We supply servo axes to builders of small assembly and inspection machines.
They ask for a hollow rotary indexing table: their own servo stands parallel to the table's axis, and wires and air lines pass through the middle.

1. 400 a year, as a middle-priced product. We are a machine shop that works from bar, tube and plate, and we have no machine for grinding gear teeth.
2. Ratio 15:1 from motor to table, endless rotation, top speed 200 rpm.
3. Torque at the table: 45 N m rated, 120 N m peak, both ways.
4. Payload 50 kg, axial load 2,000 N, tilting moment 50 N m.
5. With a 400 W servo (1.3 N m, 3,000 rpm, rotor 0.67 kg cm², load inertia up to 30 times the rotor's), a 50 kg dial of 250 mm makes a quarter turn in 0.5 s.
6. Lost motion at the table at most 3 arcmin. The dial's recess runs true within 0.02 mm.
7. Clear hole of at least 35 mm right through.
8. Dial: 55 mm H7 recess 5 mm deep, ten M5 screws on an 82 mm circle.
9. Machine plate: four M6 screws on a 113 mm square about the table axis, and two 5 mm dowels 126 mm apart, 43 mm from the axis on the side away from the motor.
10. Motor: 60 mm square, 50 mm pilot, four M4 screws on a 70 mm circle, plain shaft 14 x 30 mm. The customer fits it with hand keys.
11. Fixed body within 210 x 155 mm seen from above; whatever turns, apart from the dial, within a 175 mm circle. Table face at most 75 mm above the plate; at most 100 mm below it without motor.
12. At most 8 kg without motor.
13. Dry factory air, IP50, greased for life.
14. One home signal per turn for the servo drive, 5 to 24 V, open collector.

**Design reasoning**

**What the dial and the peak torque ask**

At 200 rpm and 15:1 the motor turns at its 3,000 rpm. A 50 kg dial of 250 mm has ½ × 50 × 0.125² = 0.39 kg m². A quarter turn in 0.5 s, half speeding up and half slowing down, needs 4 × 1.571 / 0.5² = 25 rad/s², or 9.8 N m. At the motor the inertia is 0.39 / 15² = 0.00173 kg m², or 17.3 kg cm², 26 times the rotor's.

That servo gives the table about 17 N m continuously, so the 120 N m peak sizes the teeth, shafts and clamp. Before losses it is 40 N m after a 3:1 step and 8 N m at the motor.

**Splitting 15:1 beside an open bore**

One spur mesh would be simplest. In a 155 mm body the gear can have a pitch diameter of about 130 mm, which leaves the pinion 8.7 mm. For steel gears the flank pressure is 473 × √(F / (b × d) × (u + 1) / u). With 1,850 N on a 15 mm face that is 1,840 MPa, and case-hardened flanks take about 1,500. It would need a face about 23 mm wide, 2.6 times the pinion's diameter, and so slender a pinion bends out of even contact.

So a 5:1 planetary stage sits in line with the motor, and a 3:1 mesh turns the table. The last pair has module 1.25 with 27 and 81 teeth, at 67.5 mm centres. The peak tooth force is 120 / 0.0506 = 2.4 kN, and the flanks see 1,180 MPa. The planetary stage has module 0.6: a sun of 18 teeth, three planets of 27 and a fixed ring of 72. Each planet takes 8 / 3 / 0.0054 = 494 N from the sun, which gives 1,310 MPa on a 10 mm face.

**Carrying the table on one row of rollers**

A pair of 90 x 115 x 13 mm angular contact bearings could take thrust and tilt. The second row adds 13 mm and lifts the face from 64.5 to 77.5 mm, over the limit. One preloaded crossed roller bearing of the same size takes both in a single row.

Its outer ring lies in one bore of a C45 steel housing, which nips it onto a ground shim. The shim rests on a shoulder of the base that runs all the way round. At 2,000 N the ring's flat face presses on the shim with about 2 MPa.

The inner ring sits on the table gear's own boss, so no extra fit lies between teeth and bearing. Flange and gear stand 0.3 mm apart, so ten M4 screws clamp the ring between them. At about 3.7 kN each and a friction of 0.1 they hold 10 × 3.7 × 0.1 × 47 = 174 N m. The flange's 50 mm pilot is pressed 0.01 mm tight into the gear to centre the dial's recess.

**Setting the backlash after assembly**

With fixed centres, an error of 0.03 mm changes the backlash by 0.022 mm, or 1.5 arcmin: half the allowance. The reducer's pilot therefore slides in a slot, 0.2 mm each way. The slot's flanks take the 2.4 kN across the line of centres. An M5 x 0.5 jack screw takes the 0.9 kN that pushes the gears apart. Ten degrees of the screw change the backlash by 0.01 mm.

**The overhung pinion and its carrier**

The pinion stands directly above two 32004 X tapered roller bearings, back to back. Its 2.5 kN resultant acts about 13 mm beyond the upper bearing's pressure point, and the two points are about 26 mm apart. The upper bearing carries 2.5 × 39 / 26 = 3.8 kN before preload, against 27 kN static. A spacer ground 0.01 mm shorter than the web between the cups sets the preload.

The pinion is pressed on the shaft and also keyed. The press fit is estimated to hold 51 N m against 40. The key alone would be pressed with about 250 MPa at every peak reversal, so the fit has to be right. It is drawn 0.02 mm tight and slips below 0.02 × 40 / 51 = 0.016 mm; its tolerance is still to be set.

Each planet loads its pin with 40 / 3 / 0.0135 = 990 N. A plate holds the pins' free ends. The pin holes in carrier and plate each lie within a 0.012 mm zone, so that the plate goes on and leans a pin by at most 0.012 mm over the 14.1 mm between its seats. That is close to what our reaming holds, and both pieces are measured one by one.

**Gripping a plain motor shaft**

A slit hub and a locking ring with one M5 screw grip the 14 mm shaft. At 9 N m on the screw the grip is estimated at 30 N m, against 8. The customer pulls a plug and reaches the screw through a 9 mm hole.

**Materials and processes for 400 a year**

At this volume everything is cut from stock.

- Base: milled from 6061-T6 plate, about 1.25 kg. In steel it would add 2.4 kg and break the mass limit.
- Motor adapter: turned and milled, also in 6061-T6.
- Gears: hobbed in 16MnCr5 with 0.08 mm to grind on each flank, or 0.03 mm on sun and planets, then case-hardened and sent out for grinding. That also takes off what they swell in the quench.
- Reducer body: turned 42CrMo4 with the ring teeth broached in it. The sockets are ground from the teeth, so sun, ring and carrier share an axis.
- Carrier, plate, hub, locking ring and the pinion's end washer: turned in 42CrMo4.
- Housing, flange, reducer head and spacer: turned in C45.
- Home flag: 1 mm stainless sheet, cut and bent. Bearing shim: stainless sheet, cut and ground to suit each bearing, about 0.5 mm.

**Grease, dust and the home signal**

Lip seals run on the flange (100 mm) and on the gear's hub (50 mm). O-rings shut the gap between flange and gear and the reducer's flange. The input bearing's own seals keep grease off the motor.

A slotted sensor on the end away from the drive reads the flag, which dips 6 mm into its 5 mm slot. The sensor's lead ends in a keyed three-way plug. It must be tied above the machine plate; the model still draws the plug 8 mm below the base's mounting face. Cables through the bore belong to the customer.

**Assembly and service**

Gear, bearing, flange, housing and upper seal are built as one unit, greased and lowered into the base. Housing screws go in from below, then the lower seal. The carrier is built with its planets, pressed through its bearings in the head and fitted with the pinion. The head goes in from below. The jack screw is turned until the flange's rim has 0.010 mm of play at the tightest place of a full turn, and then the head is tightened. Body and adapter follow. The jack screw keeps the setting when the reducer comes off.

**Check against the brief**

- Volume and price: suited to 400 a year; not costed. Six gears in each table are ground outside, which raises the price and has to be quoted before release.
- Ratio, rotation, speed: met; 5 × 3 = 15, no stop, 200 rpm at 3,000 rpm.
- 45 and 120 N m: to be tested. The sums hold, but with only about an eighth in hand on the sun's flanks (1,310 of 1,500 MPa) and in its shank at the cross hole (estimated at 230 of 265 MPa). The flank sum supposes equal planets: at 1.3 times its share one reaches 1,500 MPa, so the sharing has to be worked out first.
- 50 kg, 2,000 N, 50 N m: to be tested, with the bearing's catalogue limits checked first.
- Quarter turn: met; 9.8 of 17 N m, inertia ratio 26. A larger dial at full load soon passes 30.
- Lost motion: missed over a full turn once the table is warm. At the tightest place the sizes give 0.7 arcmin in the last mesh, 1.4 in the planetary stage and 0.3 in the needles, 2.4 in all. That takes ground teeth: unground, expect about 3.1 there, and more where the gear is oval. The aluminium base adds about 0.4 for each 10 K of warming, which makes it 2.4 + 0.4 = 2.8. With 0.016 mm of play in the last mesh instead of 0.010 it would be 3.2. When the table is 10 K colder than at setting, 0.004 mm of play is left; at about 17 K colder the teeth bind, so we have to ask the customer for the coldest start and check the play against it. But each 0.01 mm of run-out left in the ground gears adds 0.5 elsewhere in the turn, and the 0.2 in hand when warm covers only 0.004 mm, which we can't count on. That run-out has to be measured, and the excess taken out of the planetary stage. How little backlash its fixed centres allow is still to be worked out, and the model doesn't have that change.
- Recess run-out: estimated 0.014 mm; to be tested.
- Clear hole: met, 40 mm for at least 35.
- Dial, plate and motor faces: met as given; screw circles 82 and 70 mm, square 113 mm, dowels 126 mm apart, recess 55 mm, pilot 50 mm.
- Fixed body: met, 187.2 x 140 mm with sensor, of 210 x 155. Turning circle: met, 155.3 mm at the flag, of 175.
- Heights: met, 64.5 mm above (of 75) and 88.5 mm below (of 100).
- Mass: met, estimated at 6 to 6.6 kg of 8.
- IP50 and grease life: to be tested.
- Home signal: met; one flag, and an open collector at 5 to 24 V.

Two limits go to the customer. Nothing locks the table when the motor is off, so a brake has to be in the servo. The thin flag bends at about 15 N; two screws change it, once the dial is off.

design.py (build123d, millimetres) builds the pieces and their assembly, and ends with product, the parts list, where each made piece names the folder of its shop programs. Its other words: bodies: what moves as one, the first standing still; joins: how the copies of a body hold; joints: a tree, each at 0 in the pose drawn; couples: gears, screws, belts and cables; cables: drawn only; order: each copy with the way it comes from, and how far; show: about six seconds of the product at work; stands: false if it is held, hung or bolted down; mounted: what a wall, door or bench holds; planet: wheels on a carrier; carries: the load of its use; yearly: how many are made in a year; spec: the ratings, loads, sizes and flows of such a product; tools: tool points with their payload; tolerances: datums, sizes and fits that matter, by piece. Part 1 of 2:

FILE: design.py
"""Hollow rotary indexing table, parallel-shaft type: a 5:1 planetary reducer and a 3:1 spur mesh turn a flange on a crossed roller bearing."""
import math

from build123d import *


# ---- Standards and fits
PITCH = {2: 0.4, 2.5: 0.45, 3: 0.5, 4: 0.7, 5: 0.8}  # ISO 261 coarse threads
CLEAR = {2: 2.4, 2.5: 2.9, 4: 4.5, 5: 5.5, 6: 6.6}  # ISO 273 clearance holes
HEAD_BORE = {4: 8, 5: 9, 6: 11}  # counterbores for ISO 4762 heads
CONE_HEAD = 2.24  # ISO 10642 head over thread diameter
DRILL_POINT = 140
EDGE, SMALL_EDGE, LEAD_IN = 0.5, 0.3, 1  # chamfers
MOUTH = 0.2  # chamfer at threads and pin holes
TIGHT, SEAT, SLIP = 0.02, 0.01, 0.02  # press fit, light press fit and locating fit
SOFT_GRIP = 0.4  # oversize of the shaft seals, the soft caps and the plug
SHORT = 0.5  # a shaft ends so far inside the part that is clamped on it
PRESSURE_ANGLE = 20

# ---- Base; its origin is the table axis on the mounting face
WIDTH, BASE_END, CORNER_CUT = 140, 103.5, 11.5
LEDGE, DECK = 24.5, 36
OCTAGON_TURN = 360 / 16
OCTAGON_HALF_SIDE = WIDTH / 2 * math.tan(math.radians(OCTAGON_TURN))
ROOT_FILLET, PAD_FILLET = 2, 8
TOP_EDGE, TOP_EDGE_STOP = 0.4, 5  # chamfer of deck and ledges, and how far from the deck's walls it ends
MOUNT_SQUARE, MOUNT_SCREW, MOUNT_SINK = 113, 6, 7
MOUNT_DOWELS, MOUNT_DOWEL_DEPTH = [(-43, -63), (-43, 63)], 8  # ISO 8734 pins of the machine
FLOOR, GEAR_ROOM_D, HUB_ROOM_D = 10.5, 107, 56
PINION_ROOM_D, PINION_ROOM_DEPTH, PILOT_BORE_DEPTH = 40, 27, 11  # the room ends 3 under the main bearing's shoulder, which runs all round
# The reducer's pilot slides along the line of centres, and the tooth force presses it on a fine-pitch jack screw: 10 degrees of that change the backlash by 0.01
MESH_TRAVEL, JACK_SCREW, JACK_PITCH, JACK_SCREW_L, JACK_HEIGHT = 0.4, 5, 0.5, 10, 5

# ---- Main bearing SX011818 VSP, sold preloaded, on an h5 journal and in one K6 bore, and DIN 3760 seals
MAIN_BORE, MAIN_OD, MAIN_W, MAIN_ROLLER, MAIN_SUNK = 90, 115, 13, 5, 5.5
MAIN_SHIM_T, MAIN_SHIM_PLAY, NIP = 0.5, 0.4, 0.02  # the shim under the outer ring is ground to suit each bearing, so that the housing nips the ring
CLAMP_GAP = 0.3  # between flange and gear, so that their screws clamp the inner ring
HUB_O_RING, HUB_O_RING_GROOVE_W, HUB_O_RING_ROOM = (82, 2), 2.6, 1.6  # bore and cord; it shuts that gap, squeezed 20% between gear and flange
TOP_SEAL_OD, TOP_SEAL_W = 125, 12
SEAL_POCKETS, SEAL_POCKET, SEAL_POCKET_PCD, SEAL_POCKET_START = 20, (5, 1.6, 1), 114, 16
LOW_SEAL_BORE, LOW_SEAL_OD, LOW_SEAL_W, LOW_SEAL_DEPTH = 50, 65, 8, 9.5  # sunk so far that its dust lip runs above the hub's lead-in
LIP_SQUEEZE = 0.2

# ---- Bearing housing; its origin is on the deck
HOUSING_D, HOUSING_H, FOOT_T, FOOT_BLANK_D, FOOT_FILLET = 133, 21.5, 2, 152, 0.8
FOOT_PCD, FOOT_SCREWS, FOOT_SCREW, FOOT_SCREW_L, FOOT_THREAD = 140, 8, 2.5, 8, 7
SKIRT_D, SKIRT_L, SKIRT_PLAY = 119, 5.3, 0.1  # it carries the bearing's bore on below the deck, and is the housing's pilot in the base
HOUSING_PCD, HOUSING_SCREWS, HOUSING_SCREW, HOUSING_SCREW_L, HOUSING_THREAD, HOUSING_SINK = 126, 9, 4, 30, 6.8, 11.5
ROOF_SCREW_L, ROOF_SINK = 12, 2.3  # the first of those nine is a short one in the roof of the pinion room
CLOCK_PIN_D, CLOCK_PIN_L, CLOCK_PIN_ANGLE = 4, 10, 180
HOUSING_SEAT = MAIN_W - MAIN_SUNK - NIP
SKIRT_BORE_DEPTH = MAIN_SUNK + MAIN_SHIM_T
MAIN_SHIM_D = SKIRT_D - MAIN_SHIM_PLAY

# ---- Output flange; its origin is the middle of its face
FLANGE_D, FLANGE_PROUD, BORE, RECESS_D, RECESS_DEPTH = 100, 7, 40, 55, 5
FLANGE_HOLES, FLANGE_PCD, FIXTURE_PCD, FIXTURE_SCREW, FIXTURE_THREAD = 10, 75, 82, 5, 10
FLANGE_SCREW, FLANGE_SCREW_L, FLANGE_SINK, CAP_T, CAP_WALL = 4, 20, 8, 3, 1
FLANGE_PILOT_D, FLANGE_PILOT_L = 50, 6  # lightly pressed into the gear, H5/m5, so that the recess runs true with the bearing whatever the spring pins push
DOWEL_D, DOWEL_L, DOWEL_PCD = 5, 12, 62
NOTCH_W, NOTCH_R, NOTCH_DEPTH, NOTCH_CORNER = 10.4, 44, 3.5, 2.2

# ---- Final mesh, 3:1, in grease
# Lost motion at the table is 2.4 arcmin at the tightest place: 0.7 in this mesh, 1.4 in the planetary meshes and 0.3 at the needles. Each backlash is taken off both gears of a mesh.
# It needs the hardened flanks of both stages ground to DIN 3962 grade 5. The hob leaves the grinding stock on each flank, the gears are sent out, and the teeth are drawn as ground
MODULE, GEAR_TEETH, PINION_TEETH, BACKLASH, GRIND_STOCK = 1.25, 81, 27, 0.005, 0.08
OFFSET = MODULE * (GEAR_TEETH + PINION_TEETH) / 2
GEAR_W, COLLAR_D, COLLAR_H, SHOULDER_ROOT, GEAR_HUB_L, GEAR_THREAD = 15, 97, 4.5, 0.6, 10.5, 8
JOURNAL_L = MAIN_W - CLAMP_GAP  # the gear's own boss is the main bearing's journal, so that no fit lies between teeth and bearing
PINION_W, PINION_SHAFT_D, PINION_RECESS_D = 16, 17, 23  # pressed on, so that the key doesn't rattle when the drive reverses
KEY_W, KEY_L, KEY_SEAT, KEY_RISE, KEYWAY_CORNER = 5, 12, 3, 2.3, 0.5  # DIN 6885 for a 17 mm shaft
END_WASHER_D, END_WASHER_T, END_SCREW, END_SCREW_L, END_THREAD = 22, 3.5, 5, 12, 10

# ---- Planetary stage, 5:1, in grease
STAGE_MODULE, SUN_TEETH, PLANET_TEETH, PLANETS, STAGE_BACKLASH = 0.6, 18, 27, 3, 0.008
STAGE_CASE = 0.15  # case depth of sun and planets, of which 0.2 x module is left once they are ground
# Sun and planets swell in the quench, and a planet goes oval by about 0.012. The stock on each flank covers that, and grinding brings the teeth to the drawn size
STAGE_GRIND_STOCK = 0.03
RING_TEETH, RING_TIP_RELIEF = SUN_TEETH + 2 * PLANET_TEETH, 0.2  # the ring's bore is opened so much, to clear the planets' root fillets
ORBIT = STAGE_MODULE * (SUN_TEETH + PLANET_TEETH) / 2
PLANET_W, PLANET_BORE, PIN_D, PIN_L, PIN_EDGE, PIN_SEAT, PIN_VENT = 10, 9, 6, 17.8, 0.6, 4, 2
PIN_POSITION = 0.012  # zone for each pin hole of carrier and plate, so that the plate presses onto all three pins and leaves them upright
SHIM_D, SHIM_T, PLANET_FLOAT, NEEDLE_CAGE_W, NEEDLE_PLAY = 12, 0.5, 0.2, 9.6, 0.004  # needles come in grades of 0.002, and are picked to suit each bore
SUN_W, SUN_SHANK_D, SUN_SHANK_L, CROSS_PIN_D, CROSS_PIN_L = 12, 8, 11, 3, 24
CAGE_D, CAGE_H, CAGE_BORE, CAGE_BORE_DEPTH, POCKET_D = 38, 18, 15, 13, 19
POCKET_H = PLANET_W + 2 * SHIM_T + PLANET_FLOAT
PLATE_T, PLATE_SCREW, PLATE_SCREW_L, PLATE_THREAD = 4, 4, 10, 7.5
PLATE_SEAT = PIN_L + PLANET_FLOAT - PIN_SEAT - POCKET_H

# ---- Pinion shaft: two 32004 X tapered roller bearings back to back, clamped by the end screw through the pinion
# The upper one takes 1.4 kN at rated torque and 3.8 kN at the peak; it is rated 24 kN, and 27 kN static.
TAPER_BORE, TAPER_OD, TAPER_W, CUP_W, TRACK_D, TRACK_ANGLE = 20, 42, 15, 12, 32.8, 14
CUP_SHOULDER_D, CONE_SHOULDER_D, CUP_WAY_D = 36, 28, 42.4
SPACER_L, SPACER_PLAY, PRELOAD = 6, 0.1, 0.01  # the spacer is ground to suit each pair, so much shorter than the web between the cups: about 500 N
SPACER_BLANK_L = 6.8  # as turned; it serves any pair within the width tolerances of ISO 492

# ---- Input bearing 6004-2RS C3 with DIN 471 and DIN 472 circlips
# Its seals keep the grease off the motor, and its clearance of 0.013 to 0.028 lets the sun centre itself among the planets.
BALL_BORE, BALL_OD, BALL_W, BALL_RING_D, BALL_EDGE = 20, 42, 12, 27, 0.6
INNER_SHOULDER_D, OUTER_SHOULDER_D, SHOULDER_T = 25, 37, 2
SHAFT_GROOVE_D, SHAFT_GROOVE_W, SHAFT_CLIP_T, SHAFT_CLIP_D, SHAFT_CLIP_EYES = 19, 1.3, 1.2, 23.5, 27
BORE_GROOVE_D, BORE_GROOVE_W, BORE_CLIP_T, BORE_CLIP_D, BORE_CLIP_EYES = 44.5, 1.85, 1.75, 37.5, 32.7

# ---- Reducer body and head
BODY_D, BODY_L, RADIAL_SCREW, RADIAL_SCREW_L, RADIAL_SCREWS, RADIAL_FROM_END, RADIAL_SUNK = 61, 36, 4, 10, 4, 6, 0.3
SPIGOT_D, SPIGOT_L, SOCKET_L = 54, 10, 10.5  # lightly pressed, H5/m5, so that carrier, ring and sun share one axis whatever the radial screws pull
HEAD_L, HEAD_FLANGE_D, HEAD_FLANGE_T, HEAD_PILOT_L = 21, 84, 8, 9.5
HEAD_O_RING, HEAD_O_RING_GROOVE_W, HEAD_O_RING_ROOM = (54, 1.5), 2, 1.2  # bore and cord; squeezed 20% against the base
HEAD_SCREW, HEAD_SCREW_L, HEAD_THREAD, HEAD_PCD, HEAD_SPREAD = 5, 16, 9.2, 74, 20  # two on each side, where a straight key passes the adapter

# ---- Motor adapter; the motor face suits a 60 mm servo: pilot 50, 4 x M4 on PCD 70, shaft 14 x 30
SQUARE, CORNER_D, CORNER_H, CONE_H, ADAPTER_H = 62, 81, 13.5, 20, 31.5
PILOT_D, PILOT_DEPTH, BOLT_PCD, MOTOR_SCREW, MOTOR_THREAD, MOTOR_SHAFT_D = 50, 4.5, 70, 4, 10, 14
CLAMP_ROOM_D = 45
CLAMP_OFFSET, Z_CLAMP, ACCESS_D, ACCESS_PLUG_D, ACCESS_PLUG_T = 12.5, 12.5, 9, 11.5, 0.7
ACCESS_PLUG_L, ACCESS_PLUG_BORE = 6, 6.5
COLLET_D, COLLET_SLIT, COLLET_SLIT_L, MOTOR_BORE_L, HUB_COLLAR_H, HUB_NOSE_D = 17, 2, 15, 27.5, 6, 14
LOCK_D, LOCK_H, LOCK_SLIT, LOCK_SEAT, LOCK_SCREW, LOCK_SCREW_L = 36, 12, 1.5, 8, 5, 16  # at 9 N m on its screw it holds about 30 N m
LOCK_RELIEF_D, LOCK_RELIEF_H = 17.6, 2.5  # keeps the ring off the roots of the collet's four fingers
# While its screw is slack, a DIN 471 circlip keeps the ring level with the access hole, and a pin in one of the collet's slits turns it with the hub
COLLET_GROOVE_D, COLLET_GROOVE_W, COLLET_CLIP_T, COLLET_CLIP_D, COLLET_CLIP_EYES, LOCK_FLOAT = 16.2, 1.1, 1, 20.8, 23.8, 0.1
LOCK_PIN_D, LOCK_PIN_L, LOCK_PIN_REACH = 1.5, 10, 1.1

# ---- Home flag and sensor
# The flag carries no load and stays thin: a push of 15 N bends it, and two screws change it.
FLAG_W, FLAG_T, FLAG_DROP, FLAG_BEND = 10, 1, 19.5, 1.5
FLAG_TIP_W, FLAG_TIP_L, FLAG_TAPER, FLAG_CORNER = 5, 7, 2.5, 2.2
FLAG_SCREW, FLAG_SCREW_L, FLAG_THREAD, FLAG_SCREW_R, FLAG_SCREW_GAP = 2, 5, 5, 47, 5
SENSOR_W, SENSOR_T, SENSOR_UP, SENSOR_DOWN, SLOT_W, SLOT_DEPTH, SLOT_MIDDLE = 13.4, 6.35, 16, 6.2, 5, 9, 7
EAR_T, EAR_H, EAR_SPAN, EAR_HOLE, SENSOR_SCREW_GAP, SENSOR_SCREW, SENSOR_SCREW_L, SENSOR_THREAD = 3.7, 7, 26, 3.2, 19, 3, 10, 7.5
LEAD_D = 2.8
FLAG_REACH = WIDTH / 2 + SLOT_MIDDLE + FLAG_T / 2

# ---- Heights above the motor face
Z_HEAD = ADAPTER_H + BODY_L
Z_BASE = Z_HEAD + HEAD_L
Z_DECK = Z_BASE + DECK
Z_MAIN = Z_DECK - MAIN_SUNK
Z_FACE = Z_DECK + HOUSING_H + FLANGE_PROUD
Z_GEAR = Z_MAIN - COLLAR_H - GEAR_W
Z_PINION = Z_GEAR + (GEAR_W - PINION_W) / 2
Z_END_WASHER = Z_PINION + PINION_W - END_WASHER_T
Z_UPPER_BEARING = Z_PINION - TAPER_W  # both bearings are placed by the faces that they turn to the spacer
Z_LOWER_BEARING = Z_UPPER_BEARING - SPACER_L
Z_PLANETS = ADAPTER_H + BODY_L / 2
Z_CARRIER = Z_PLANETS - POCKET_H / 2
Z_SUN = Z_PLANETS - SUN_W / 2
Z_HUB, Z_INPUT_BEARING = 4, 21
Z_CROSS_PIN = Z_INPUT_BEARING + BALL_W + HUB_COLLAR_H / 2
Z_COLLET_GROOVE = Z_CLAMP - LOCK_H / 2 - LOCK_FLOAT - COLLET_GROOVE_W
Z_SENSOR = Z_DECK - EAR_H / 2
FLANGE_T = Z_FACE - Z_MAIN - MAIN_W
SHAFT_END = Z_END_WASHER - SHORT - Z_CARRIER
KEY_MIDDLE = SHAFT_END - KEY_L / 2
FLAG_ROOT = NOTCH_R + (NOTCH_W - FLAG_W) / 2
UP = (Align.CENTER, Align.CENTER, Align.MIN)
DOWN = (Align.CENTER, Align.CENTER, Align.MAX)


def around(pcd, angles):
    return [(pcd / 2 * math.cos(math.radians(a)), pcd / 2 * math.sin(math.radians(a))) for a in angles]


def evenly(count, start=0):
    return [start + 360 * k / count for k in range(count)]


def tip_d(module, teeth):
    return module * (teeth + 2)


def point_length(d):
    return d / 2 / math.tan(math.radians(DRILL_POINT / 2))


def drill_depth(d, thread):
    """Full-diameter depth of the core hole under a blind thread."""
    return thread + 1.6 * PITCH[d]


# ---- Hole patterns
MOUNT_HOLES = [(x * MOUNT_SQUARE / 2, y * MOUNT_SQUARE / 2) for x, y in ((1, 1), (-1, 1), (-1, -1), (1, -1))]
FOOT_HOLES = around(FOOT_PCD, evenly(FOOT_SCREWS, OCTAGON_TURN))
HOUSING_HOLES = around(HOUSING_PCD, evenly(HOUSING_SCREWS))
ROOF_HOLE, *LONG_HOLES = HOUSING_HOLES
CAPPED_HOLES = around(FLANGE_PCD, evenly(FLANGE_HOLES))
FIXTURE_HOLES = around(FIXTURE_PCD, evenly(FLANGE_HOLES, 180 / FLANGE_HOLES))
DOWEL_HOLES = around(DOWEL_PCD, evenly(2, 90))
FLAG_HOLES = [(-FLAG_SCREW_R, side * FLAG_SCREW_GAP / 2) for side in (-1, 1)]
SENSOR_HOLES = [side * SENSOR_SCREW_GAP / 2 for side in (-1, 1)]
CORNER_HOLES = around(BOLT_PCD, evenly(4, 45))
HEAD_FLANGE_HOLES = around(HEAD_PCD, [side + way * HEAD_SPREAD for side in (90, 270) for way in (-1, 1)])
HEAD_HOLES = [(OFFSET + x, y) for x, y in HEAD_FLANGE_HOLES]
PLANET_HOLES = around(2 * ORBIT, evenly(PLANETS))
POST_HOLES = around(2 * ORBIT, evenly(PLANETS, 180 / PLANETS))
RADIAL_ANGLES = evenly(RADIAL_SCREWS)
RADIAL_ROWS = (RADIAL_FROM_END, BODY_L - RADIAL_FROM_END)
CLOCK_HOLES = around(HOUSING_PCD, [CLOCK_PIN_ANGLE])
RADIAL_HOLE_DEPTH = (BODY_D - SPIGOT_D) / 2 + 3
DOWEL_DEPTH, CLOCK_DEPTH = DOWEL_L / 2 + 1, CLOCK_PIN_L / 2 + 1

# ---- Turned contours, from the lower end up: (diameter, z) or (diameter, z, chamfer)
HOUSING_OUTSIDE = [(SKIRT_D - SKIRT_PLAY, -SKIRT_L, EDGE), (SKIRT_D - SKIRT_PLAY, 0), (FOOT_BLANK_D, 0), (FOOT_BLANK_D, FOOT_T), (HOUSING_D, FOOT_T), (HOUSING_D, HOUSING_H, EDGE)]
HOUSING_INSIDE = [(MAIN_OD, -SKIRT_L, EDGE), (MAIN_OD, HOUSING_SEAT), (GEAR_ROOM_D, HOUSING_SEAT, SMALL_EDGE),
                  (GEAR_ROOM_D, HOUSING_H - TOP_SEAL_W, SMALL_EDGE), (TOP_SEAL_OD, HOUSING_H - TOP_SEAL_W), (TOP_SEAL_OD, HOUSING_H, EDGE)]
FLANGE_END = -FLANGE_T - FLANGE_PILOT_L
FLANGE_OUTSIDE = [(FLANGE_PILOT_D + SEAT, FLANGE_END, EDGE), (FLANGE_PILOT_D + SEAT, -FLANGE_T), (FLANGE_D, -FLANGE_T, EDGE), (FLANGE_D, 0, EDGE)]
FLANGE_INSIDE = [(BORE, FLANGE_END, EDGE), (BORE, -RECESS_DEPTH, EDGE), (RECESS_D, -RECESS_DEPTH), (RECESS_D, 0, EDGE)]
GEAR_TOP = GEAR_W + COLLAR_H + JOURNAL_L
GEAR_SOCKET, HUB_O_RING_DEPTH = GEAR_TOP - FLANGE_PILOT_L, HUB_O_RING_ROOM - CLAMP_GAP
GEAR_OUTSIDE = [(LOW_SEAL_BORE, -GEAR_HUB_L, LEAD_IN), (LOW_SEAL_BORE, 0, SHOULDER_ROOT), (tip_d(MODULE, GEAR_TEETH), 0, EDGE), (tip_d(MODULE, GEAR_TEETH), GEAR_W, EDGE),
                (COLLAR_D, GEAR_W), (COLLAR_D, GEAR_W + COLLAR_H), (MAIN_BORE, GEAR_W + COLLAR_H, SHOULDER_ROOT), (MAIN_BORE, GEAR_TOP, EDGE)]
GEAR_INSIDE = [(BORE, -GEAR_HUB_L, LEAD_IN), (BORE, GEAR_SOCKET, EDGE), (FLANGE_PILOT_D, GEAR_SOCKET, EDGE), (FLANGE_PILOT_D, GEAR_TOP, EDGE)]
PINION_HUB_L = PINION_W - END_WASHER_T
PINION_OUTSIDE = [(tip_d(MODULE, PINION_TEETH), 0, EDGE), (tip_d(MODULE, PINION_TEETH), PINION_W, EDGE)]
PINION_INSIDE = [(PINION_SHAFT_D, 0, EDGE), (PINION_SHAFT_D, PINION_HUB_L, SMALL_EDGE), (PINION_RECESS_D, PINION_HUB_L, EDGE), (PINION_RECESS_D, PINION_W, EDGE)]
END_WASHER_OUTSIDE = [(END_WASHER_D, 0, SMALL_EDGE), (END_WASHER_D, END_WASHER_T, SMALL_EDGE)]
END_WASHER_INSIDE = [(CLEAR[END_SCREW], 0), (CLEAR[END_SCREW], END_WASHER_T, (CONE_HEAD * END_SCREW - CLEAR[END_SCREW]) / 2)]
HEAD_TOP = HEAD_L + HEAD_PILOT_L
HEAD_WEB = (Z_LOWER_BEARING - PRELOAD - Z_HEAD, Z_UPPER_BEARING - Z_HEAD)
CUP_SEAT_START = HEAD_WEB[0] - CUP_W
HEAD_OUTSIDE = [(SPIGOT_D + SEAT, -SPIGOT_L, EDGE), (SPIGOT_D + SEAT, 0), (BODY_D, 0, SMALL_EDGE), (BODY_D, HEAD_L - HEAD_FLANGE_T),
                (HEAD_FLANGE_D, HEAD_L - HEAD_FLANGE_T, EDGE), (HEAD_FLANGE_D, HEAD_L, EDGE), (PILOT_D - SLIP, HEAD_L), (PILOT_D - SLIP, HEAD_TOP, EDGE)]
HEAD_INSIDE = [(CUP_WAY_D, -SPIGOT_L, EDGE), (CUP_WAY_D, CUP_SEAT_START - LEAD_IN), (TAPER_OD - TIGHT, CUP_SEAT_START), (TAPER_OD - TIGHT, HEAD_WEB[0]),
               (CUP_SHOULDER_D, HEAD_WEB[0], SMALL_EDGE), (CUP_SHOULDER_D, HEAD_WEB[1], SMALL_EDGE), (TAPER_OD - TIGHT, HEAD_WEB[1]), (TAPER_OD - TIGHT, HEAD_TOP, EDGE)]
RING_BORE = STAGE_MODULE * (RING_TEETH - 2) + RING_TIP_RELIEF
BODY_OUTSIDE = [(BODY_D, 0, SMALL_EDGE), (BODY_D, BODY_L, SMALL_EDGE)]
BODY_INSIDE = [(SPIGOT_D, 0, EDGE), (SPIGOT_D, SOCKET_L), (RING_BORE, SOCKET_L, EDGE),
               (RING_BORE, BODY_L - SOCKET_L, EDGE), (SPIGOT_D, BODY_L - SOCKET_L), (SPIGOT_D, BODY_L, EDGE)]
CARRIER_SEAT, CARRIER_STEP = Z_LOWER_BEARING - TAPER_W - Z_CARRIER, Z_PINION - SHORT - Z_CARRIER
CARRIER_OUTSIDE = [(CAGE_D, 0, SMALL_EDGE), (CAGE_D, CAGE_H, EDGE), (CONE_SHOULDER_D, CAGE_H), (CONE_SHOULDER_D, CARRIER_SEAT), (TAPER_BORE + SEAT, CARRIER_SEAT),
                   (TAPER_BORE + SEAT, CARRIER_STEP, EDGE), (PINION_SHAFT_D + TIGHT, CARRIER_STEP), (PINION_SHAFT_D + TIGHT, SHAFT_END, EDGE)]
CARRIER_INSIDE = [(CAGE_BORE, 0, SMALL_EDGE), (CAGE_BORE, CAGE_BORE_DEPTH), (0, CAGE_BORE_DEPTH), (0, SHAFT_END)]
PLATE_OUTSIDE, PLATE_INSIDE = ([(d, 0, SMALL_EDGE), (d, PLATE_T, SMALL_EDGE)] for d in (CAGE_D, CAGE_BORE))
PLANET_OUTSIDE = [(tip_d(STAGE_MODULE, PLANET_TEETH), 0, SMALL_EDGE), (tip_d(STAGE_MODULE, PLANET_TEETH), PLANET_W, SMALL_EDGE)]
PLANET_INSIDE = [(PLANET_BORE, 0, SMALL_EDGE), (PLANET_BORE, PLANET_W, SMALL_EDGE)]
SUN_OUTSIDE = [(SUN_SHANK_D + TIGHT, -SUN_SHANK_L, EDGE), (SUN_SHANK_D + TIGHT, 0), (tip_d(STAGE_MODULE, SUN_TEETH), 0), (tip_d(STAGE_MODULE, SUN_TEETH), SUN_W, EDGE)]
HUB_STOP, HUB_SEAT, HUB_TOP = Z_CLAMP + LOCK_H / 2 - Z_HUB, Z_INPUT_BEARING + BALL_W - Z_HUB, Z_SUN - Z_HUB
HUB_GROOVE = Z_INPUT_BEARING - SHAFT_GROOVE_W - Z_HUB
HUB_OUTSIDE = [(COLLET_D - SLIP, 0, SMALL_EDGE), (COLLET_D - SLIP, HUB_STOP), (BALL_BORE + SEAT, HUB_STOP, SMALL_EDGE), (BALL_BORE + SEAT, HUB_SEAT), (INNER_SHOULDER_D, HUB_SEAT),
               (INNER_SHOULDER_D, HUB_SEAT + HUB_COLLAR_H, SMALL_EDGE), (HUB_NOSE_D, HUB_SEAT + HUB_COLLAR_H), (HUB_NOSE_D, HUB_TOP, SMALL_EDGE)]
HUB_INSIDE = [(MOTOR_SHAFT_D, 0, EDGE), (MOTOR_SHAFT_D, MOTOR_BORE_L), (SUN_SHANK_D, MOTOR_BORE_L), (SUN_SHANK_D, HUB_TOP, EDGE)]
LOCK_OUTSIDE = [(LOCK_D, -LOCK_H / 2, EDGE), (LOCK_D, LOCK_H / 2, EDGE)]
LOCK_INSIDE = [(COLLET_D, -LOCK_H / 2, EDGE), (COLLET_D, LOCK_H / 2 - LOCK_RELIEF_H - EDGE), (LOCK_RELIEF_D, LOCK_H / 2 - LOCK_RELIEF_H), (LOCK_RELIEF_D, LOCK_H / 2, SMALL_EDGE)]
ADAPTER_TOP, ADAPTER_GROOVE, CLAMP_ROOM_H = ADAPTER_H + SPIGOT_L, Z_INPUT_BEARING + BALL_W, Z_INPUT_BEARING - SHOULDER_T
ADAPTER_OUTSIDE = [(CORNER_D, 0, EDGE), (CORNER_D, CORNER_H), (BODY_D, CONE_H), (BODY_D, ADAPTER_H, SMALL_EDGE), (SPIGOT_D + SEAT, ADAPTER_H), (SPIGOT_D + SEAT, ADAPTER_TOP, EDGE)]
ADAPTER_INSIDE = [(PILOT_D, 0, EDGE), (PILOT_D, PILOT_DEPTH), (CLAMP_ROOM_D, PILOT_DEPTH, EDGE), (CLAMP_ROOM_D, CLAMP_ROOM_H), (OUTER_SHOULDER_D, CLAMP_ROOM_H),
                  (OUTER_SHOULDER_D, Z_INPUT_BEARING), (BALL_OD, Z_INPUT_BEARING), (BALL_OD, ADAPTER_TOP, EDGE)]
INNER_SPACER = [[(d, 0, SMALL_EDGE), (d, SPACER_L, SMALL_EDGE)] for d in (INNER_SHOULDER_D, TAPER_BORE + SPACER_PLAY)]


# ---- Sketches and cutters that several pieces use
def chamfered(corners):
    """The (radius, z) points of a closed contour, with its chamfers cut."""
    points = []
    for k, (d, z, *size) in enumerate(corners):
        if not size:
            points.append((d / 2, z))
            continue
        for other in (corners[k - 1], corners[(k + 1) % len(corners)]):
            dr, dz = (other[0] - d) / 2, other[1] - z
            share = size[0] / math.hypot(dr, dz)
            points.append((d / 2 + share * dr, z + share * dz))
    return points


def half_section(outside, inside=None):
    """The sketch that a turned piece is revolved from."""
    inside = inside or [(0, outside[0][1]), (0, outside[-1][1])]
    with BuildSketch(Plane.XZ) as sketch:
        Polygon(*chamfered([*outside, *inside[::-1]]), align=None)
    return sketch.sketch


def groove_section(bottom_d, rim_d, z, width):
    return half_section([(max(bottom_d, rim_d), z), (max(bottom_d, rim_d), z + width)], [(min(bottom_d, rim_d), z), (min(bottom_d, rim_d), z + width)])


def hole_cutter(*steps):
    """A blind hole down from z = 0: a chamfered mouth, (diameter, depth) steps and the drill's point."""
    contour, top = [(steps[0][0] + 2 * MOUTH, 0)], MOUTH
    for d, depth in steps:
        contour += [(d, -top), (d, -depth)]
        top = depth
    with BuildPart(mode=Mode.PRIVATE) as cutter:
        revolve(half_section(contour, [(0, 0), (0, -top - point_length(steps[-1][0]))]), Axis.Z)
    return cutter.part


def tapped(d, thread):
    return hole_cutter((d, thread), (d - PITCH[d], drill_depth(d, thread)))


def radial(angle, radius, z):
    """A place on a round face, with its z axis pointing outward."""
    return Rot(0, 0, angle) * Pos(radius, 0, z) * Rot(0, 90, 0)


def half_tooth(module, teeth, backlash, r):
    """Half the angle that an involute tooth fills at radius r, in radians."""
    alpha = math.radians(PRESSURE_ANGLE)
    at_r = math.acos(min(1, module * teeth / 2 * math.cos(alpha) / r))
    return (math.pi * module / 2 - backlash) / (module * teeth) + math.tan(alpha) - alpha - math.tan(at_r) + at_r


def tooth_gaps(module, teeth, backlash):
    """The gaps of a spur gear that has a tooth on +x."""
    pitch_r = module * teeth / 2
    start = max(pitch_r - module, pitch_r * math.cos(math.radians(PRESSURE_ANGLE)))
    radii = [start + (pitch_r + 1.2 * module - start) * (k / 6) ** 2 for k in range(7)]
    flank = [(r, math.pi / teeth - half_tooth(module, teeth, backlash, r)) for r in radii]
    left, right = ([(r * math.cos(a), side * r * math.sin(a)) for r, a in flank] for side in (1, -1))
    with BuildSketch(mode=Mode.PRIVATE) as gap:
        with BuildLine():
            Spline(*left)
            Line(left[-1], right[-1])
            Spline(*right)
            ThreePointArc(left[0], (pitch_r - 1.25 * module, 0), right[0])
        make_face()
    with BuildSketch() as gaps:
        with PolarLocations(0, teeth, 180 / teeth):
            add(gap.sketch)
    return gaps.sketch


def ring_outline():
    """The outline of the broach for the inner teeth, with a gap on +x."""
    pitch_r = STAGE_MODULE * RING_TEETH / 2
    flank = [(r, half_tooth(STAGE_MODULE, RING_TEETH, -STAGE_BACKLASH, r)) for r in (pitch_r + STAGE_MODULE * share for share in (-0.9, -0.5, -0.1, 0.3, 0.75, 1.25))]
    gap = [(r, -a) for r, a in flank] + flank[::-1]
    return [(r * math.cos(a + turn), r * math.sin(a + turn)) for turn in map(math.radians, evenly(RING_TEETH)) for r, a in gap]


def base_outline():
    left, half = -WIDTH / 2, WIDTH / 2
    return [(left, -half + CORNER_CUT), (left + CORNER_CUT, -half), (BASE_END - CORNER_CUT, -half), (BASE_END, -half + CORNER_CUT),
            (BASE_END, half - CORNER_CUT), (BASE_END - CORNER_CUT, half), (left + CORNER_CUT, half), (left, half - CORNER_CUT)]


def flag_outline(length):
    """The flag's edge along a strip of that length, from the screwed end to the tip."""
    side = [(0, FLAG_W / 2), (length - FLAG_TIP_L - FLAG_TAPER, FLAG_W / 2), (length - FLAG_TIP_L, FLAG_TIP_W / 2), (length, FLAG_TIP_W / 2)]
    return [(x, -y) for x, y in side] + side[::-1]


# ---- Made pieces
def make_base():
    half, side, past = WIDTH / 2, OCTAGON_HALF_SIDE, 10
    # The four corners are cut down to ledges, which leaves the octagonal deck and the pad over the pinion.
    with BuildPart() as ledges:
        with BuildSketch(Plane.XY.offset(LEDGE)) as corners:
            Polygon((-half - past, side - past), (-side + past, half + past), (-half - past, half + past), align=None)
            Polygon((side - past, half + past), (half, side), (BASE_END + past, side), (BASE_END + past, half + past), align=None)
            fillet(corners.vertices().sort_by_distance((half, side, 0))[0], PAD_FILLET)
            mirror(about=Plane.XZ)
        extrude(amount=DECK)
        fillet(ledges.edges().group_by(Axis.Z)[0], ROOT_FILLET)
    with BuildPart() as ledge_edges:
        with BuildSketch(Plane.XY.offset(LEDGE - TOP_EDGE)):
            with GridLocations(2 * (side + TOP_EDGE_STOP) + WIDTH, 2 * (side + TOP_EDGE_STOP) + WIDTH, 2, 2):
                Rectangle(WIDTH, WIDTH)
        extrude(amount=TOP_EDGE)
        with BuildSketch(Plane.XY.offset(LEDGE - TOP_EDGE)):
            Polygon(*base_outline(), align=None)
        extrude(amount=LEAD_IN, taper=45, mode=Mode.SUBTRACT)
    with BuildPart() as base:
        with BuildSketch():
            Polygon(*base_outline(), align=None)
        extrude(amount=DECK)
        chamfer(base.edges().group_by(Axis.Z)[0], EDGE)
        add(ledges.part, mode=Mode.SUBTRACT)
        chamfer(base.edges().group_by(Axis.Z)[-1], TOP_EDGE)
        add(ledge_edges.part, mode=Mode.SUBTRACT)
        # Lower seal seat, gear room, and the bore for the housing's skirt, whose floor bears the main bearing
        seat = DECK - SKIRT_BORE_DEPTH
        revolve(half_section([(LOW_SEAL_OD + 2 * LEAD_IN, 0), (LOW_SEAL_OD, LEAD_IN), (LOW_SEAL_OD, LOW_SEAL_DEPTH), (HUB_ROOM_D, LOW_SEAL_DEPTH), (HUB_ROOM_D, FLOOR),
                              (GEAR_ROOM_D, FLOOR), (GEAR_ROOM_D, seat), (SKIRT_D, seat), (SKIRT_D, DECK - EDGE), (SKIRT_D + 2 * EDGE, DECK)]), Axis.Z, mode=Mode.SUBTRACT)
        # Pinion room, and the slot whose flanks take the tooth force from the reducer's pilot
        with BuildSketch():
            with Locations((OFFSET, 0)):
                SlotCenterToCenter(MESH_TRAVEL, PILOT_D)
        extrude(amount=PILOT_BORE_DEPTH, mode=Mode.SUBTRACT)
        chamfer(base.edges(Select.LAST).group_by(Axis.Z)[0], EDGE)
        with Locations((OFFSET, 0)):
            Cylinder(PINION_ROOM_D / 2, PINION_ROOM_DEPTH, align=UP, mode=Mode.SUBTRACT)
        with Locations(*[(x, y, LEDGE) for x, y in MOUNT_HOLES]):
            CounterBoreHole(CLEAR[MOUNT_SCREW] / 2, HEAD_BORE[MOUNT_SCREW] / 2, MOUNT_SINK)
        with Locations(*[(x, y, DECK) for x, y in FOOT_HOLES]):
            add(tapped(FOOT_SCREW, FOOT_THREAD), mode=Mode.SUBTRACT)
        with Locations(*[(x, y, DECK) for x, y in CLOCK_HOLES]):
            add(hole_cutter((CLOCK_PIN_D, CLOCK_DEPTH)), mode=Mode.SUBTRACT)
        with Locations(*[Location((-half, y, Z_SENSOR - Z_BASE), (0, -90, 0)) for y in SENSOR_HOLES]):
            add(tapped(SENSOR_SCREW, SENSOR_THREAD), mode=Mode.SUBTRACT)
        # The jack screw's thread, and the holes of the underside
        with Locations(radial(0, BASE_END, JACK_HEIGHT)):
            CounterSinkHole(JACK_SCREW / 2, JACK_SCREW / 2 + MOUTH, BASE_END - OFFSET, counter_sink_angle=90)
        with Locations(*[Location(at, (180, 0, 0)) for at in LONG_HOLES]):
            CounterBoreHole(CLEAR[HOUSING_SCREW] / 2, HEAD_BORE[HOUSING_SCREW] / 2, HOUSING_SINK)
        with Locations(Location((*ROOF_HOLE, PINION_ROOM_DEPTH), (180, 0, 0))):
            CounterBoreHole(CLEAR[HOUSING_SCREW] / 2, HEAD_BORE[HOUSING_SCREW] / 2, ROOF_SINK)
        with Locations(*[Location(at, (180, 0, 0)) for at in HEAD_HOLES]):
            add(tapped(HEAD_SCREW, HEAD_THREAD), mode=Mode.SUBTRACT)
        with Locations(*[Location(at, (180, 0, 0)) for at in MOUNT_DOWELS]):
            add(hole_cutter((DOWEL_D, MOUNT_DOWEL_DEPTH)), mode=Mode.SUBTRACT)
    return base.part


def make_bearing_housing():
    with BuildPart() as housing:
        revolve(half_section(HOUSING_OUTSIDE, HOUSING_INSIDE), Axis.Z)
        fillet(housing.edges().filter_by(GeomType.CIRCLE).filter_by_position(Axis.Z, FOOT_T, FOOT_T).sort_by(SortBy.RADIUS)[0], FOOT_FILLET)
        with BuildSketch():
            RegularPolygon(WIDTH / 2, 8, major_radius=False, rotation=OCTAGON_TURN)
        extrude(amount=HOUSING_H, both=True, mode=Mode.INTERSECT)
        with Locations(*FOOT_HOLES):
            Hole(CLEAR[FOOT_SCREW] / 2)
        with Locations(*[Location(at, (180, 0, 0)) for at in HOUSING_HOLES]):
            add(tapped(HOUSING_SCREW, HOUSING_THREAD), mode=Mode.SUBTRACT)
        with Locations(*[Location(at, (180, 0, 0)) for at in CLOCK_HOLES]):
            add(hole_cutter((CLOCK_PIN_D, CLOCK_DEPTH)), mode=Mode.SUBTRACT)
    return housing.part


def make_bearing_shim():
    with BuildPart() as shim:
        with BuildSketch():
            Circle(MAIN_SHIM_D / 2)
            Circle(GEAR_ROOM_D / 2, mode=Mode.SUBTRACT)
        extrude(amount=MAIN_SHIM_T)
    return shim.part


def make_output_flange():
    with BuildPart() as flange:
        revolve(half_section(FLANGE_OUTSIDE, FLANGE_INSIDE), Axis.Z)
        with Locations(*CAPPED_HOLES):
            CounterBoreHole(CLEAR[FLANGE_SCREW] / 2, HEAD_BORE[FLANGE_SCREW] / 2, FLANGE_SINK)
            CounterSinkHole(HEAD_BORE[FLANGE_SCREW] / 2, HEAD_BORE[FLANGE_SCREW] / 2 + MOUTH, LEAD_IN, counter_sink_angle=90)
        with Locations(*FIXTURE_HOLES):
            add(tapped(FIXTURE_SCREW, FIXTURE_THREAD), mode=Mode.SUBTRACT)
        # The notch keeps the flag and its screws under the face.
        with BuildSketch():
            with Locations((-FLANGE_D / 2, 0)):
                RectangleRounded(FLANGE_D - 2 * NOTCH_R, NOTCH_W, NOTCH_CORNER)
        extrude(amount=-NOTCH_DEPTH, mode=Mode.SUBTRACT)
        with Locations(*[(x, y, -NOTCH_DEPTH) for x, y in FLAG_HOLES]):
            add(tapped(FLAG_SCREW, FLAG_THREAD), mode=Mode.SUBTRACT)
        with Locations(*[Location((x, y, -FLANGE_T), (180, 0, 0)) for x, y in DOWEL_HOLES]):
            add(hole_cutter((DOWEL_D, DOWEL_DEPTH)), mode=Mode.SUBTRACT)
    return flange.part


def make_table_gear():
    with BuildPart() as gear:
        revolve(half_section(GEAR_OUTSIDE, GEAR_INSIDE), Axis.Z)
        extrude(tooth_gaps(MODULE, GEAR_TEETH, BACKLASH), GEAR_W, dir=(0, 0, 1), mode=Mode.SUBTRACT)
        revolve(groove_section(HUB_O_RING[0], HUB_O_RING[0] + 2 * HUB_O_RING_GROOVE_W, GEAR_TOP - HUB_O_RING_DEPTH, HUB_O_RING_DEPTH), Axis.Z, mode=Mode.SUBTRACT)
        with Locations(*[(x, y, GEAR_TOP) for x, y in CAPPED_HOLES]):
            add(tapped(FLANGE_SCREW, GEAR_THREAD), mode=Mode.SUBTRACT)
        with Locations(*[(x, y, GEAR_TOP) for x, y in DOWEL_HOLES]):
            add(hole_cutter((DOWEL_D, DOWEL_DEPTH)), mode=Mode.SUBTRACT)
    return gear.part


def make_pinion():
    with BuildPart() as pinion:
        revolve(half_section(PINION_OUTSIDE, PINION_INSIDE), Axis.Z)
        extrude(tooth_gaps(MODULE, PINION_TEETH, BACKLASH), PINION_W, dir=(0, 0, 1), mode=Mode.SUBTRACT)
        with BuildSketch():
            RectangleRounded(PINION_SHAFT_D / 2 + KEY_RISE, KEY_W, KEYWAY_CORNER, align=(Align.MIN, Align.CENTER))
        extrude(amount=PINION_W, mode=Mode.SUBTRACT)
    return pinion.part


def make_end_washer():
    with BuildPart() as washer:
        revolve(half_section(END_WASHER_OUTSIDE, END_WASHER_INSIDE), Axis.Z)
    return washer.part


def make_reducer_head():
    with BuildPart() as head:
        revolve(half_section(HEAD_OUTSIDE, HEAD_INSIDE), Axis.Z)
        revolve(groove_section(HEAD_O_RING[0], HEAD_O_RING[0] + 2 * HEAD_O_RING_GROOVE_W, HEAD_L - HEAD_O_RING_ROOM, HEAD_O_RING_ROOM), Axis.Z, mode=Mode.SUBTRACT)
        Box(SQUARE, 2 * HEAD_FLANGE_D, 2 * HEAD_TOP, mode=Mode.INTERSECT)
        with Locations(*HEAD_FLANGE_HOLES):
            Hole(CLEAR[HEAD_SCREW] / 2)
        with Locations(*[radial(a, SPIGOT_D / 2, -RADIAL_FROM_END) for a in RADIAL_ANGLES]):
            Hole(RADIAL_SCREW / 2, RADIAL_SCREW_L)
    return head.part


def make_reducer_body():
    with BuildPart() as body:
        revolve(half_section(BODY_OUTSIDE, BODY_INSIDE), Axis.Z)
        with BuildSketch():
            Polygon(*ring_outline(), align=None)
        extrude(amount=BODY_L, mode=Mode.SUBTRACT)
        with Locations(*[radial(a, BODY_D / 2, z) for a in RADIAL_ANGLES for z in RADIAL_ROWS]):
            CounterSinkHole(CLEAR[RADIAL_SCREW] / 2, CONE_HEAD * RADIAL_SCREW / 2 + RADIAL_SUNK, RADIAL_HOLE_DEPTH, counter_sink_angle=90)
    return body.part


def make_carrier():
    """Its origin is on the ends of the three posts that the planets' pockets leave."""
    with BuildPart() as carrier:
        revolve(half_section(CARRIER_OUTSIDE, CARRIER_INSIDE), Axis.Z)
        with Locations(*PLANET_HOLES):
            Cylinder(POCKET_D / 2, POCKET_H, align=UP, mode=Mode.SUBTRACT)
        # Each pin is pressed down to the floor of its hole, which is vented.
        with Locations(*[Location((x, y, POCKET_H), (180, 0, 0)) for x, y in PLANET_HOLES]):
            CounterSinkHole((PIN_D - TIGHT) / 2, (PIN_D - TIGHT) / 2 + MOUTH, PIN_SEAT, counter_sink_angle=90)
            Hole(PIN_VENT / 2)
        with Locations(*[Location(at, (180, 0, 0)) for at in POST_HOLES]):
            add(tapped(PLATE_SCREW, PLATE_THREAD), mode=Mode.SUBTRACT)
        # The key seat runs out at the shaft's end.
        with BuildSketch(Plane(radial(0, PINION_SHAFT_D / 2 - KEY_SEAT, SHAFT_END))):
            SlotOverall(2 * KEY_L, KEY_W)
        extrude(amount=KEY_W, mode=Mode.SUBTRACT)
        with Locations((0, 0, SHAFT_END)):
            add(tapped(END_SCREW, END_THREAD), mode=Mode.SUBTRACT)
    return carrier.part


def make_carrier_plate():
    """The free ends of the planets' pins locate it, and the vented floors of its holes shut them in."""
    with BuildPart() as plate:
        revolve(half_section(PLATE_OUTSIDE, PLATE_INSIDE), Axis.Z)
        with Locations(*[(x, y, PLATE_T) for x, y in PLANET_HOLES]):
            CounterSinkHole((PIN_D - SEAT) / 2, (PIN_D - SEAT) / 2 + MOUTH, PLATE_SEAT, counter_sink_angle=90)
            Hole(PIN_VENT / 2)
        with Locations(*[Location(at, (180, 0, 0)) for at in POST_HOLES]):
            CounterSinkHole(CLEAR[PLATE_SCREW] / 2, CONE_HEAD * PLATE_SCREW / 2, counter_sink_angle=90)
    return plate.part


def make_planet():
    with BuildPart() as planet:
        revolve(half_section(PLANET_OUTSIDE, PLANET_INSIDE), Axis.Z)
        extrude(tooth_gaps(STAGE_MODULE, PLANET_TEETH, STAGE_BACKLASH), PLANET_W, dir=(0, 0, 1), mode=Mode.SUBTRACT)
    return planet.part


def make_sun():
    with BuildPart() as sun:
        revolve(half_section(SUN_OUTSIDE), Axis.Z)
        extrude(tooth_gaps(STAGE_MODULE, SUN_TEETH, STAGE_BACKLASH), SUN_W, dir=(0, 0, 1), mode=Mode.SUBTRACT)
        with Locations(radial(0, 0, Z_CROSS_PIN - Z_SUN)):
            Hole(CROSS_PIN_D / 2)
    return sun.part


def make_input_hub():
    with BuildPart() as hub:
        revolve(half_section(HUB_OUTSIDE, HUB_INSIDE), Axis.Z)
        revolve(groove_section(SHAFT_GROOVE_D, INNER_SHOULDER_D, HUB_GROOVE, SHAFT_GROOVE_W), Axis.Z, mode=Mode.SUBTRACT)
        revolve(groove_section(COLLET_GROOVE_D, INNER_SHOULDER_D, Z_COLLET_GROOVE - Z_HUB, COLLET_GROOVE_W), Axis.Z, mode=Mode.SUBTRACT)
        with PolarLocations(0, 2, angular_range=180):
            Box(INNER_SHOULDER_D, COLLET_SLIT, COLLET_SLIT_L, align=UP, mode=Mode.SUBTRACT)
        with Locations(radial(0, 0, Z_CROSS_PIN - Z_HUB)):
            Hole(CROSS_PIN_D / 2)
    return hub.part


def make_locking_ring():
    with BuildPart() as ring:
        revolve(half_section(LOCK_OUTSIDE, LOCK_INSIDE), Axis.Z)
        Box(LOCK_D, LOCK_SLIT, LOCK_H, align=(Align.MIN, Align.CENTER, Align.CENTER), mode=Mode.SUBTRACT)
        with Locations(Location((CLAMP_OFFSET, 0, 0), (90, 0, 0))):
            Hole(LOCK_SCREW / 2)
            Cylinder(CLEAR[LOCK_SCREW] / 2, LOCK_D, align=UP, mode=Mode.SUBTRACT)
        # The seat of the screw's head is open to the rim.
        with BuildSketch(Plane.XZ.offset(LOCK_SEAT)):
            SlotCenterPoint((LOCK_D / 2, 0), (CLAMP_OFFSET, 0), HEAD_BORE[LOCK_SCREW])
        extrude(amount=LOCK_D / 2, mode=Mode.SUBTRACT)
        with Locations(radial(-90, LOCK_D / 2, 0)):
            Hole(LOCK_PIN_D / 2, LOCK_D / 2)
    return ring.part


def make_motor_adapter():
    with BuildPart() as adapter:
        revolve(half_section(ADAPTER_OUTSIDE, ADAPTER_INSIDE), Axis.Z)
        revolve(groove_section(BORE_GROOVE_D, OUTER_SHOULDER_D, ADAPTER_GROOVE, BORE_GROOVE_W), Axis.Z, mode=Mode.SUBTRACT)
        Box(SQUARE, SQUARE, ADAPTER_TOP, align=UP, mode=Mode.INTERSECT)
        with Locations(*[Location(at, (180, 0, 0)) for at in CORNER_HOLES]):
            add(tapped(MOTOR_SCREW, MOTOR_THREAD), mode=Mode.SUBTRACT)
        with Locations(*[radial(a, SPIGOT_D / 2, ADAPTER_H + RADIAL_FROM_END) for a in RADIAL_ANGLES]):
            Hole(RADIAL_SCREW / 2, RADIAL_SCREW_L)
        # A key reaches the locking ring's screw through this hole.
        with Locations(Location((CLAMP_OFFSET, 0, Z_CLAMP), (90, 0, 0))):
            with Locations((0, 0, SQUARE / 2)):
                CounterSinkHole(ACCESS_D / 2, ACCESS_D / 2 + SMALL_EDGE, SQUARE / 2, counter_sink_angle=90)
    return adapter.part


def make_inner_spacer():
    with BuildPart() as spacer:
        revolve(half_section(*INNER_SPACER), Axis.Z)
    return spacer.part

def make_home_flag():
    """Its origin is the table axis, level with the notch's floor."""
    with BuildPart() as flag:
        with BuildSketch(Plane.XZ) as side:
            Polygon((-FLAG_ROOT, 0), (-FLAG_ROOT, FLAG_T), (-FLAG_REACH, FLAG_T), (-FLAG_REACH, FLAG_T - FLAG_DROP), (FLAG_T - FLAG_REACH, FLAG_T - FLAG_DROP), (FLAG_T - FLAG_REACH, 0), align=None)
            fillet(side.vertices().sort_by_distance((FLAG_T - FLAG_REACH, 0, 0))[0], FLAG_BEND)
            fillet(side.vertices().group_by(Axis.X)[0].sort_by(Axis.Y)[-1], FLAG_BEND + FLAG_T)
        extrude(amount=FLAG_W / 2, both=True)
        fillet(flag.edges().filter_by(Axis.Z).group_by(Axis.X)[-1], FLAG_CORNER)
        with BuildSketch(Plane((0, 0, FLAG_T), x_dir=(0, 0, -1), z_dir=(-1, 0, 0))):
            Polygon(*flag_outline(FLAG_DROP), align=None)
        extrude(amount=FLAG_REACH, mode=Mode.INTERSECT)
        with Locations(*FLAG_HOLES):
            Hole(CLEAR[FLAG_SCREW] / 2)
    return flag.part


# ---- Bought pieces
def make_socket_screw(d, length, head, key, socket_depth):
    """head: its contour from the shank up."""
    top = head[-1][1]
    with BuildPart() as screw:
        revolve(half_section([(d, -length, 0.12 * d), *head]), Axis.Z)
        with BuildSketch(Plane.XY.offset(top)):
            RegularPolygon(key / 2, 6, major_radius=False)
        extrude(amount=-socket_depth, mode=Mode.SUBTRACT)
    return screw.part


def make_cap_screw(d, length):
    head_d = {4: 7, 5: 8.5}[d]
    return make_socket_screw(d, length, [(d, 0), (head_d, 0), (head_d, d, 0.1 * d)], d - 1, 0.55 * d)


def make_countersunk_screw(d, length):
    return make_socket_screw(d, length, [(d, -(CONE_HEAD - 1) * d / 2), (CONE_HEAD * d, 0)], {4: 2.5, 5: 3}[d], 0.44 * d)


def make_button_screw(d, length):
    head_d, top, key = {2.5: (4.7, 1.4, 1.5), 4: (7.6, 2.2, 2.5)}[d]
    dome = [(head_d * across, top * up) for across, up in ((1, 0), (1, 0.15), (0.91, 0.4), (0.7, 0.75), (0.42, 1))]
    return make_socket_screw(d, length, [(d, 0), *dome], key, 0.4 * d)


def make_set_screw(d, length):
    """Flat point; its origin is the middle of its top face."""
    return make_socket_screw(d, length, [(d, 0, SMALL_EDGE)], d / 2, 0.6 * d)


def make_pan_screw(d, length):
    head_d, top = {2: (4, 1.6), 3: (5.6, 2.4)}[d]
    with BuildPart() as screw:
        revolve(half_section([(d, -length, 0.12 * d), (d, 0), (head_d, 0), (head_d, 0.45 * top), (0.85 * head_d, 0.78 * top), (0.6 * head_d, top)]), Axis.Z)
        with BuildSketch(Plane.XY.offset(top)):
            Rectangle(d, 0.22 * d)
            Rectangle(0.22 * d, d)
        extrude(amount=-0.6 * top, mode=Mode.SUBTRACT)
    return screw.part


def make_planet_pin():
    with BuildPart() as pin:
        revolve(half_section([(PIN_D, 0, PIN_EDGE), (PIN_D, PIN_L, PIN_EDGE)]), Axis.Z)
    return pin.part


def make_spring_pin(d, length):
    """ISO 8752, as it sits in a hole of d; free, it is 0.3 to 0.6 larger."""
    with BuildPart() as pin:
        revolve(half_section([(d + TIGHT, 0, 0.08 * d), (d + TIGHT, length, 0.08 * d)], [(0.6 * d, 0), (0.6 * d, length)]), Axis.Z)
        Box(0.1 * d, d, length, align=(Align.CENTER, Align.MIN, Align.MIN), mode=Mode.SUBTRACT)
    return pin.part


def make_o_ring(bore, cord):
    with BuildPart() as ring:
        Torus((bore + cord) / 2, cord / 2)
    return ring.part


def make_ring(bore, outside, width, bore_edge=0, outside_edge=0):
    with BuildPart() as ring:
        revolve(half_section(*[[(d, z, edge) if edge else (d, z) for z in (0, width)] for d, edge in ((outside, outside_edge), (bore, bore_edge))]), Axis.Z)
    return ring.part


def roller_track(shoulder_d):
    """The V in which the crossed rollers run, met from a ring's shoulder."""
    pitch_d, reach = (MAIN_BORE + MAIN_OD) / 2, MAIN_ROLLER / math.sqrt(2)
    half = reach - abs(shoulder_d - pitch_d) / 2
    return [(shoulder_d, 0), (shoulder_d, MAIN_W / 2 - half), (pitch_d + 2 * reach, MAIN_W / 2), (shoulder_d, MAIN_W / 2 + half), (shoulder_d, MAIN_W)]


def make_main_inner_ring():
    """The inner ring with its rollers"""
    with BuildPart() as ring:
        revolve(half_section(roller_track((MAIN_BORE + MAIN_OD) / 2 - 0.5), [(MAIN_BORE, 0, LEAD_IN), (MAIN_BORE, MAIN_W, LEAD_IN)]), Axis.Z)
    return ring.part


def make_main_outer_ring():
    with BuildPart() as ring:
        revolve(half_section([(MAIN_OD, 0, LEAD_IN), (MAIN_OD, MAIN_W, LEAD_IN)], roller_track((MAIN_BORE + MAIN_OD) / 2 + 0.5)), Axis.Z)
    return ring.part


def cup_track(z):
    """A point of the tapered raceway, so far from the cup's back face."""
    return TRACK_D + 2 * z * math.tan(math.radians(TRACK_ANGLE)), z


def make_taper_cup():
    with BuildPart() as cup:
        revolve(half_section([(TAPER_OD, 0, BALL_EDGE), (TAPER_OD, CUP_W, SMALL_EDGE)], [cup_track(0), cup_track(CUP_W)]), Axis.Z)
    return cup.part


def make_taper_cone():
    """The cone with its rollers and cage"""
    nose_d, rib_d, rollers = 26, 30, (1.5, CUP_W - 0.5)
    with BuildPart() as cone:
        revolve(half_section([(nose_d, 0, SMALL_EDGE), (nose_d, rollers[0]), *map(cup_track, rollers), (rib_d, CUP_W + 1), (rib_d, TAPER_W, SMALL_EDGE)],
                             [(TAPER_BORE, 0, SMALL_EDGE), (TAPER_BORE, TAPER_W, BALL_EDGE)]), Axis.Z)
    return cone.part


def seal_section(shaft, outside, width):
    """A double-lip shaft seal, open toward z = 0, with the bead of its garter spring."""
    lip, wall = shaft - 2 * LIP_SQUEEZE, width / 6
    case = [(outside - 2 * wall, 0), (outside + SOFT_GRIP, 0, EDGE), (outside + SOFT_GRIP, width, SMALL_EDGE), (shaft + 5, width), (shaft + 4, width - 1), (shaft + 2, width - 1), (lip, width - 0.6)]
    lips = [(outside - 2 * wall, width - wall - 0.5), (shaft + 5, width - wall - 0.5), (shaft + 4, 0.5 * width), (shaft + 6.5, 0.4 * width), (shaft + 6.5, 0.25 * width), (shaft + 4, 0.15 * width),
            (shaft + 2, 0.15 * width), (lip, 0.3 * width), (shaft + 1.6, 0.5 * width), (shaft + 1.6, width - 2), (lip, width - 1.2)]
    return half_section(case, lips)


def make_upper_seal():
    with BuildPart() as seal:
        revolve(seal_section(FLANGE_D, TOP_SEAL_OD, TOP_SEAL_W), Axis.Z)
        with Locations((0, 0, TOP_SEAL_W)):
            with PolarLocations(SEAL_POCKET_PCD / 2, SEAL_POCKETS, SEAL_POCKET_START):
                Box(*SEAL_POCKET, align=DOWN, mode=Mode.SUBTRACT)
    return seal.part


def make_lower_seal():
    with BuildPart() as seal:
        revolve(seal_section(LOW_SEAL_BORE, LOW_SEAL_OD, LOW_SEAL_W), Axis.Z)
    return seal.part


def make_circlip(groove_d, free_d, thickness, lug):
    """As it sits: groove_d in the groove, free_d its other edge, and two eyes that reach to the diameter lug."""
    eye, middle = abs(lug - groove_d) / 4 - 0.1, (lug + groove_d) / 4
    gap = 0.8 * eye
    with BuildPart() as clip:
        with BuildSketch():
            Circle(max(groove_d, free_d) / 2)
            Circle(min(groove_d, free_d) / 2, mode=Mode.SUBTRACT)
            with PolarLocations(middle, 2, -(spread := math.degrees(math.asin((gap + eye) / middle))), 2 * spread, endpoint=True):
                Circle(eye)
                Circle(eye / 2.5, mode=Mode.SUBTRACT)
            Rectangle(groove_d, 2.4 * gap, align=(Align.MIN, Align.CENTER), mode=Mode.SUBTRACT)
        extrude(amount=thickness)
    return clip.part


def make_key():
    with BuildPart() as key:
        with BuildSketch():
            SlotOverall(KEY_L, KEY_W)
            Rectangle(KEY_L / 2, KEY_W, align=(Align.MAX, Align.CENTER))
        extrude(amount=KEY_W)
        chamfer(key.edges().filter_by(Plane.XY), SMALL_EDGE)
    return key.part


def make_screw_cap():
    with BuildPart() as cap:
        revolve(half_section([(HEAD_BORE[FLANGE_SCREW] + SOFT_GRIP, 0, EDGE), (HEAD_BORE[FLANGE_SCREW] + SOFT_GRIP, CAP_T)]), Axis.Z)
        Cylinder(HEAD_BORE[FLANGE_SCREW] / 2 - CAP_WALL, CAP_T - CAP_WALL, align=UP, mode=Mode.SUBTRACT)
    return cap.part


def make_access_plug():
    with BuildPart() as plug:
        revolve(half_section([(ACCESS_D + SOFT_GRIP, -ACCESS_PLUG_L, EDGE), (ACCESS_D + SOFT_GRIP, 0), (ACCESS_PLUG_D, 0), (ACCESS_PLUG_D, ACCESS_PLUG_T, SMALL_EDGE)]), Axis.Z)
        with Locations((0, 0, -ACCESS_PLUG_T)):
            Cylinder(ACCESS_PLUG_BORE / 2, ACCESS_PLUG_L, align=DOWN, mode=Mode.SUBTRACT)
    return plug.part


def make_sensor():
    """Its origin lies on the base's end face, between the two screws."""
    with BuildPart() as sensor:
        with Locations((-SLOT_MIDDLE, 0, SENSOR_UP)):
            Box(SENSOR_W, SENSOR_T, SENSOR_DOWN + SENSOR_UP, align=DOWN)
            Box(SLOT_W, SENSOR_T, SLOT_DEPTH, align=DOWN, mode=Mode.SUBTRACT)
        chamfer(sensor.edges().filter_by(Axis.Y).group_by(Axis.Z)[-1], SMALL_EDGE)
        with BuildSketch(Plane.YZ):
            RectangleRounded(EAR_SPAN, EAR_H, EAR_H / 3)
            with Locations(*[(y, 0) for y in SENSOR_HOLES]):
                Circle(EAR_HOLE / 2, mode=Mode.SUBTRACT)
        extrude(amount=-EAR_T)
    return sensor.part
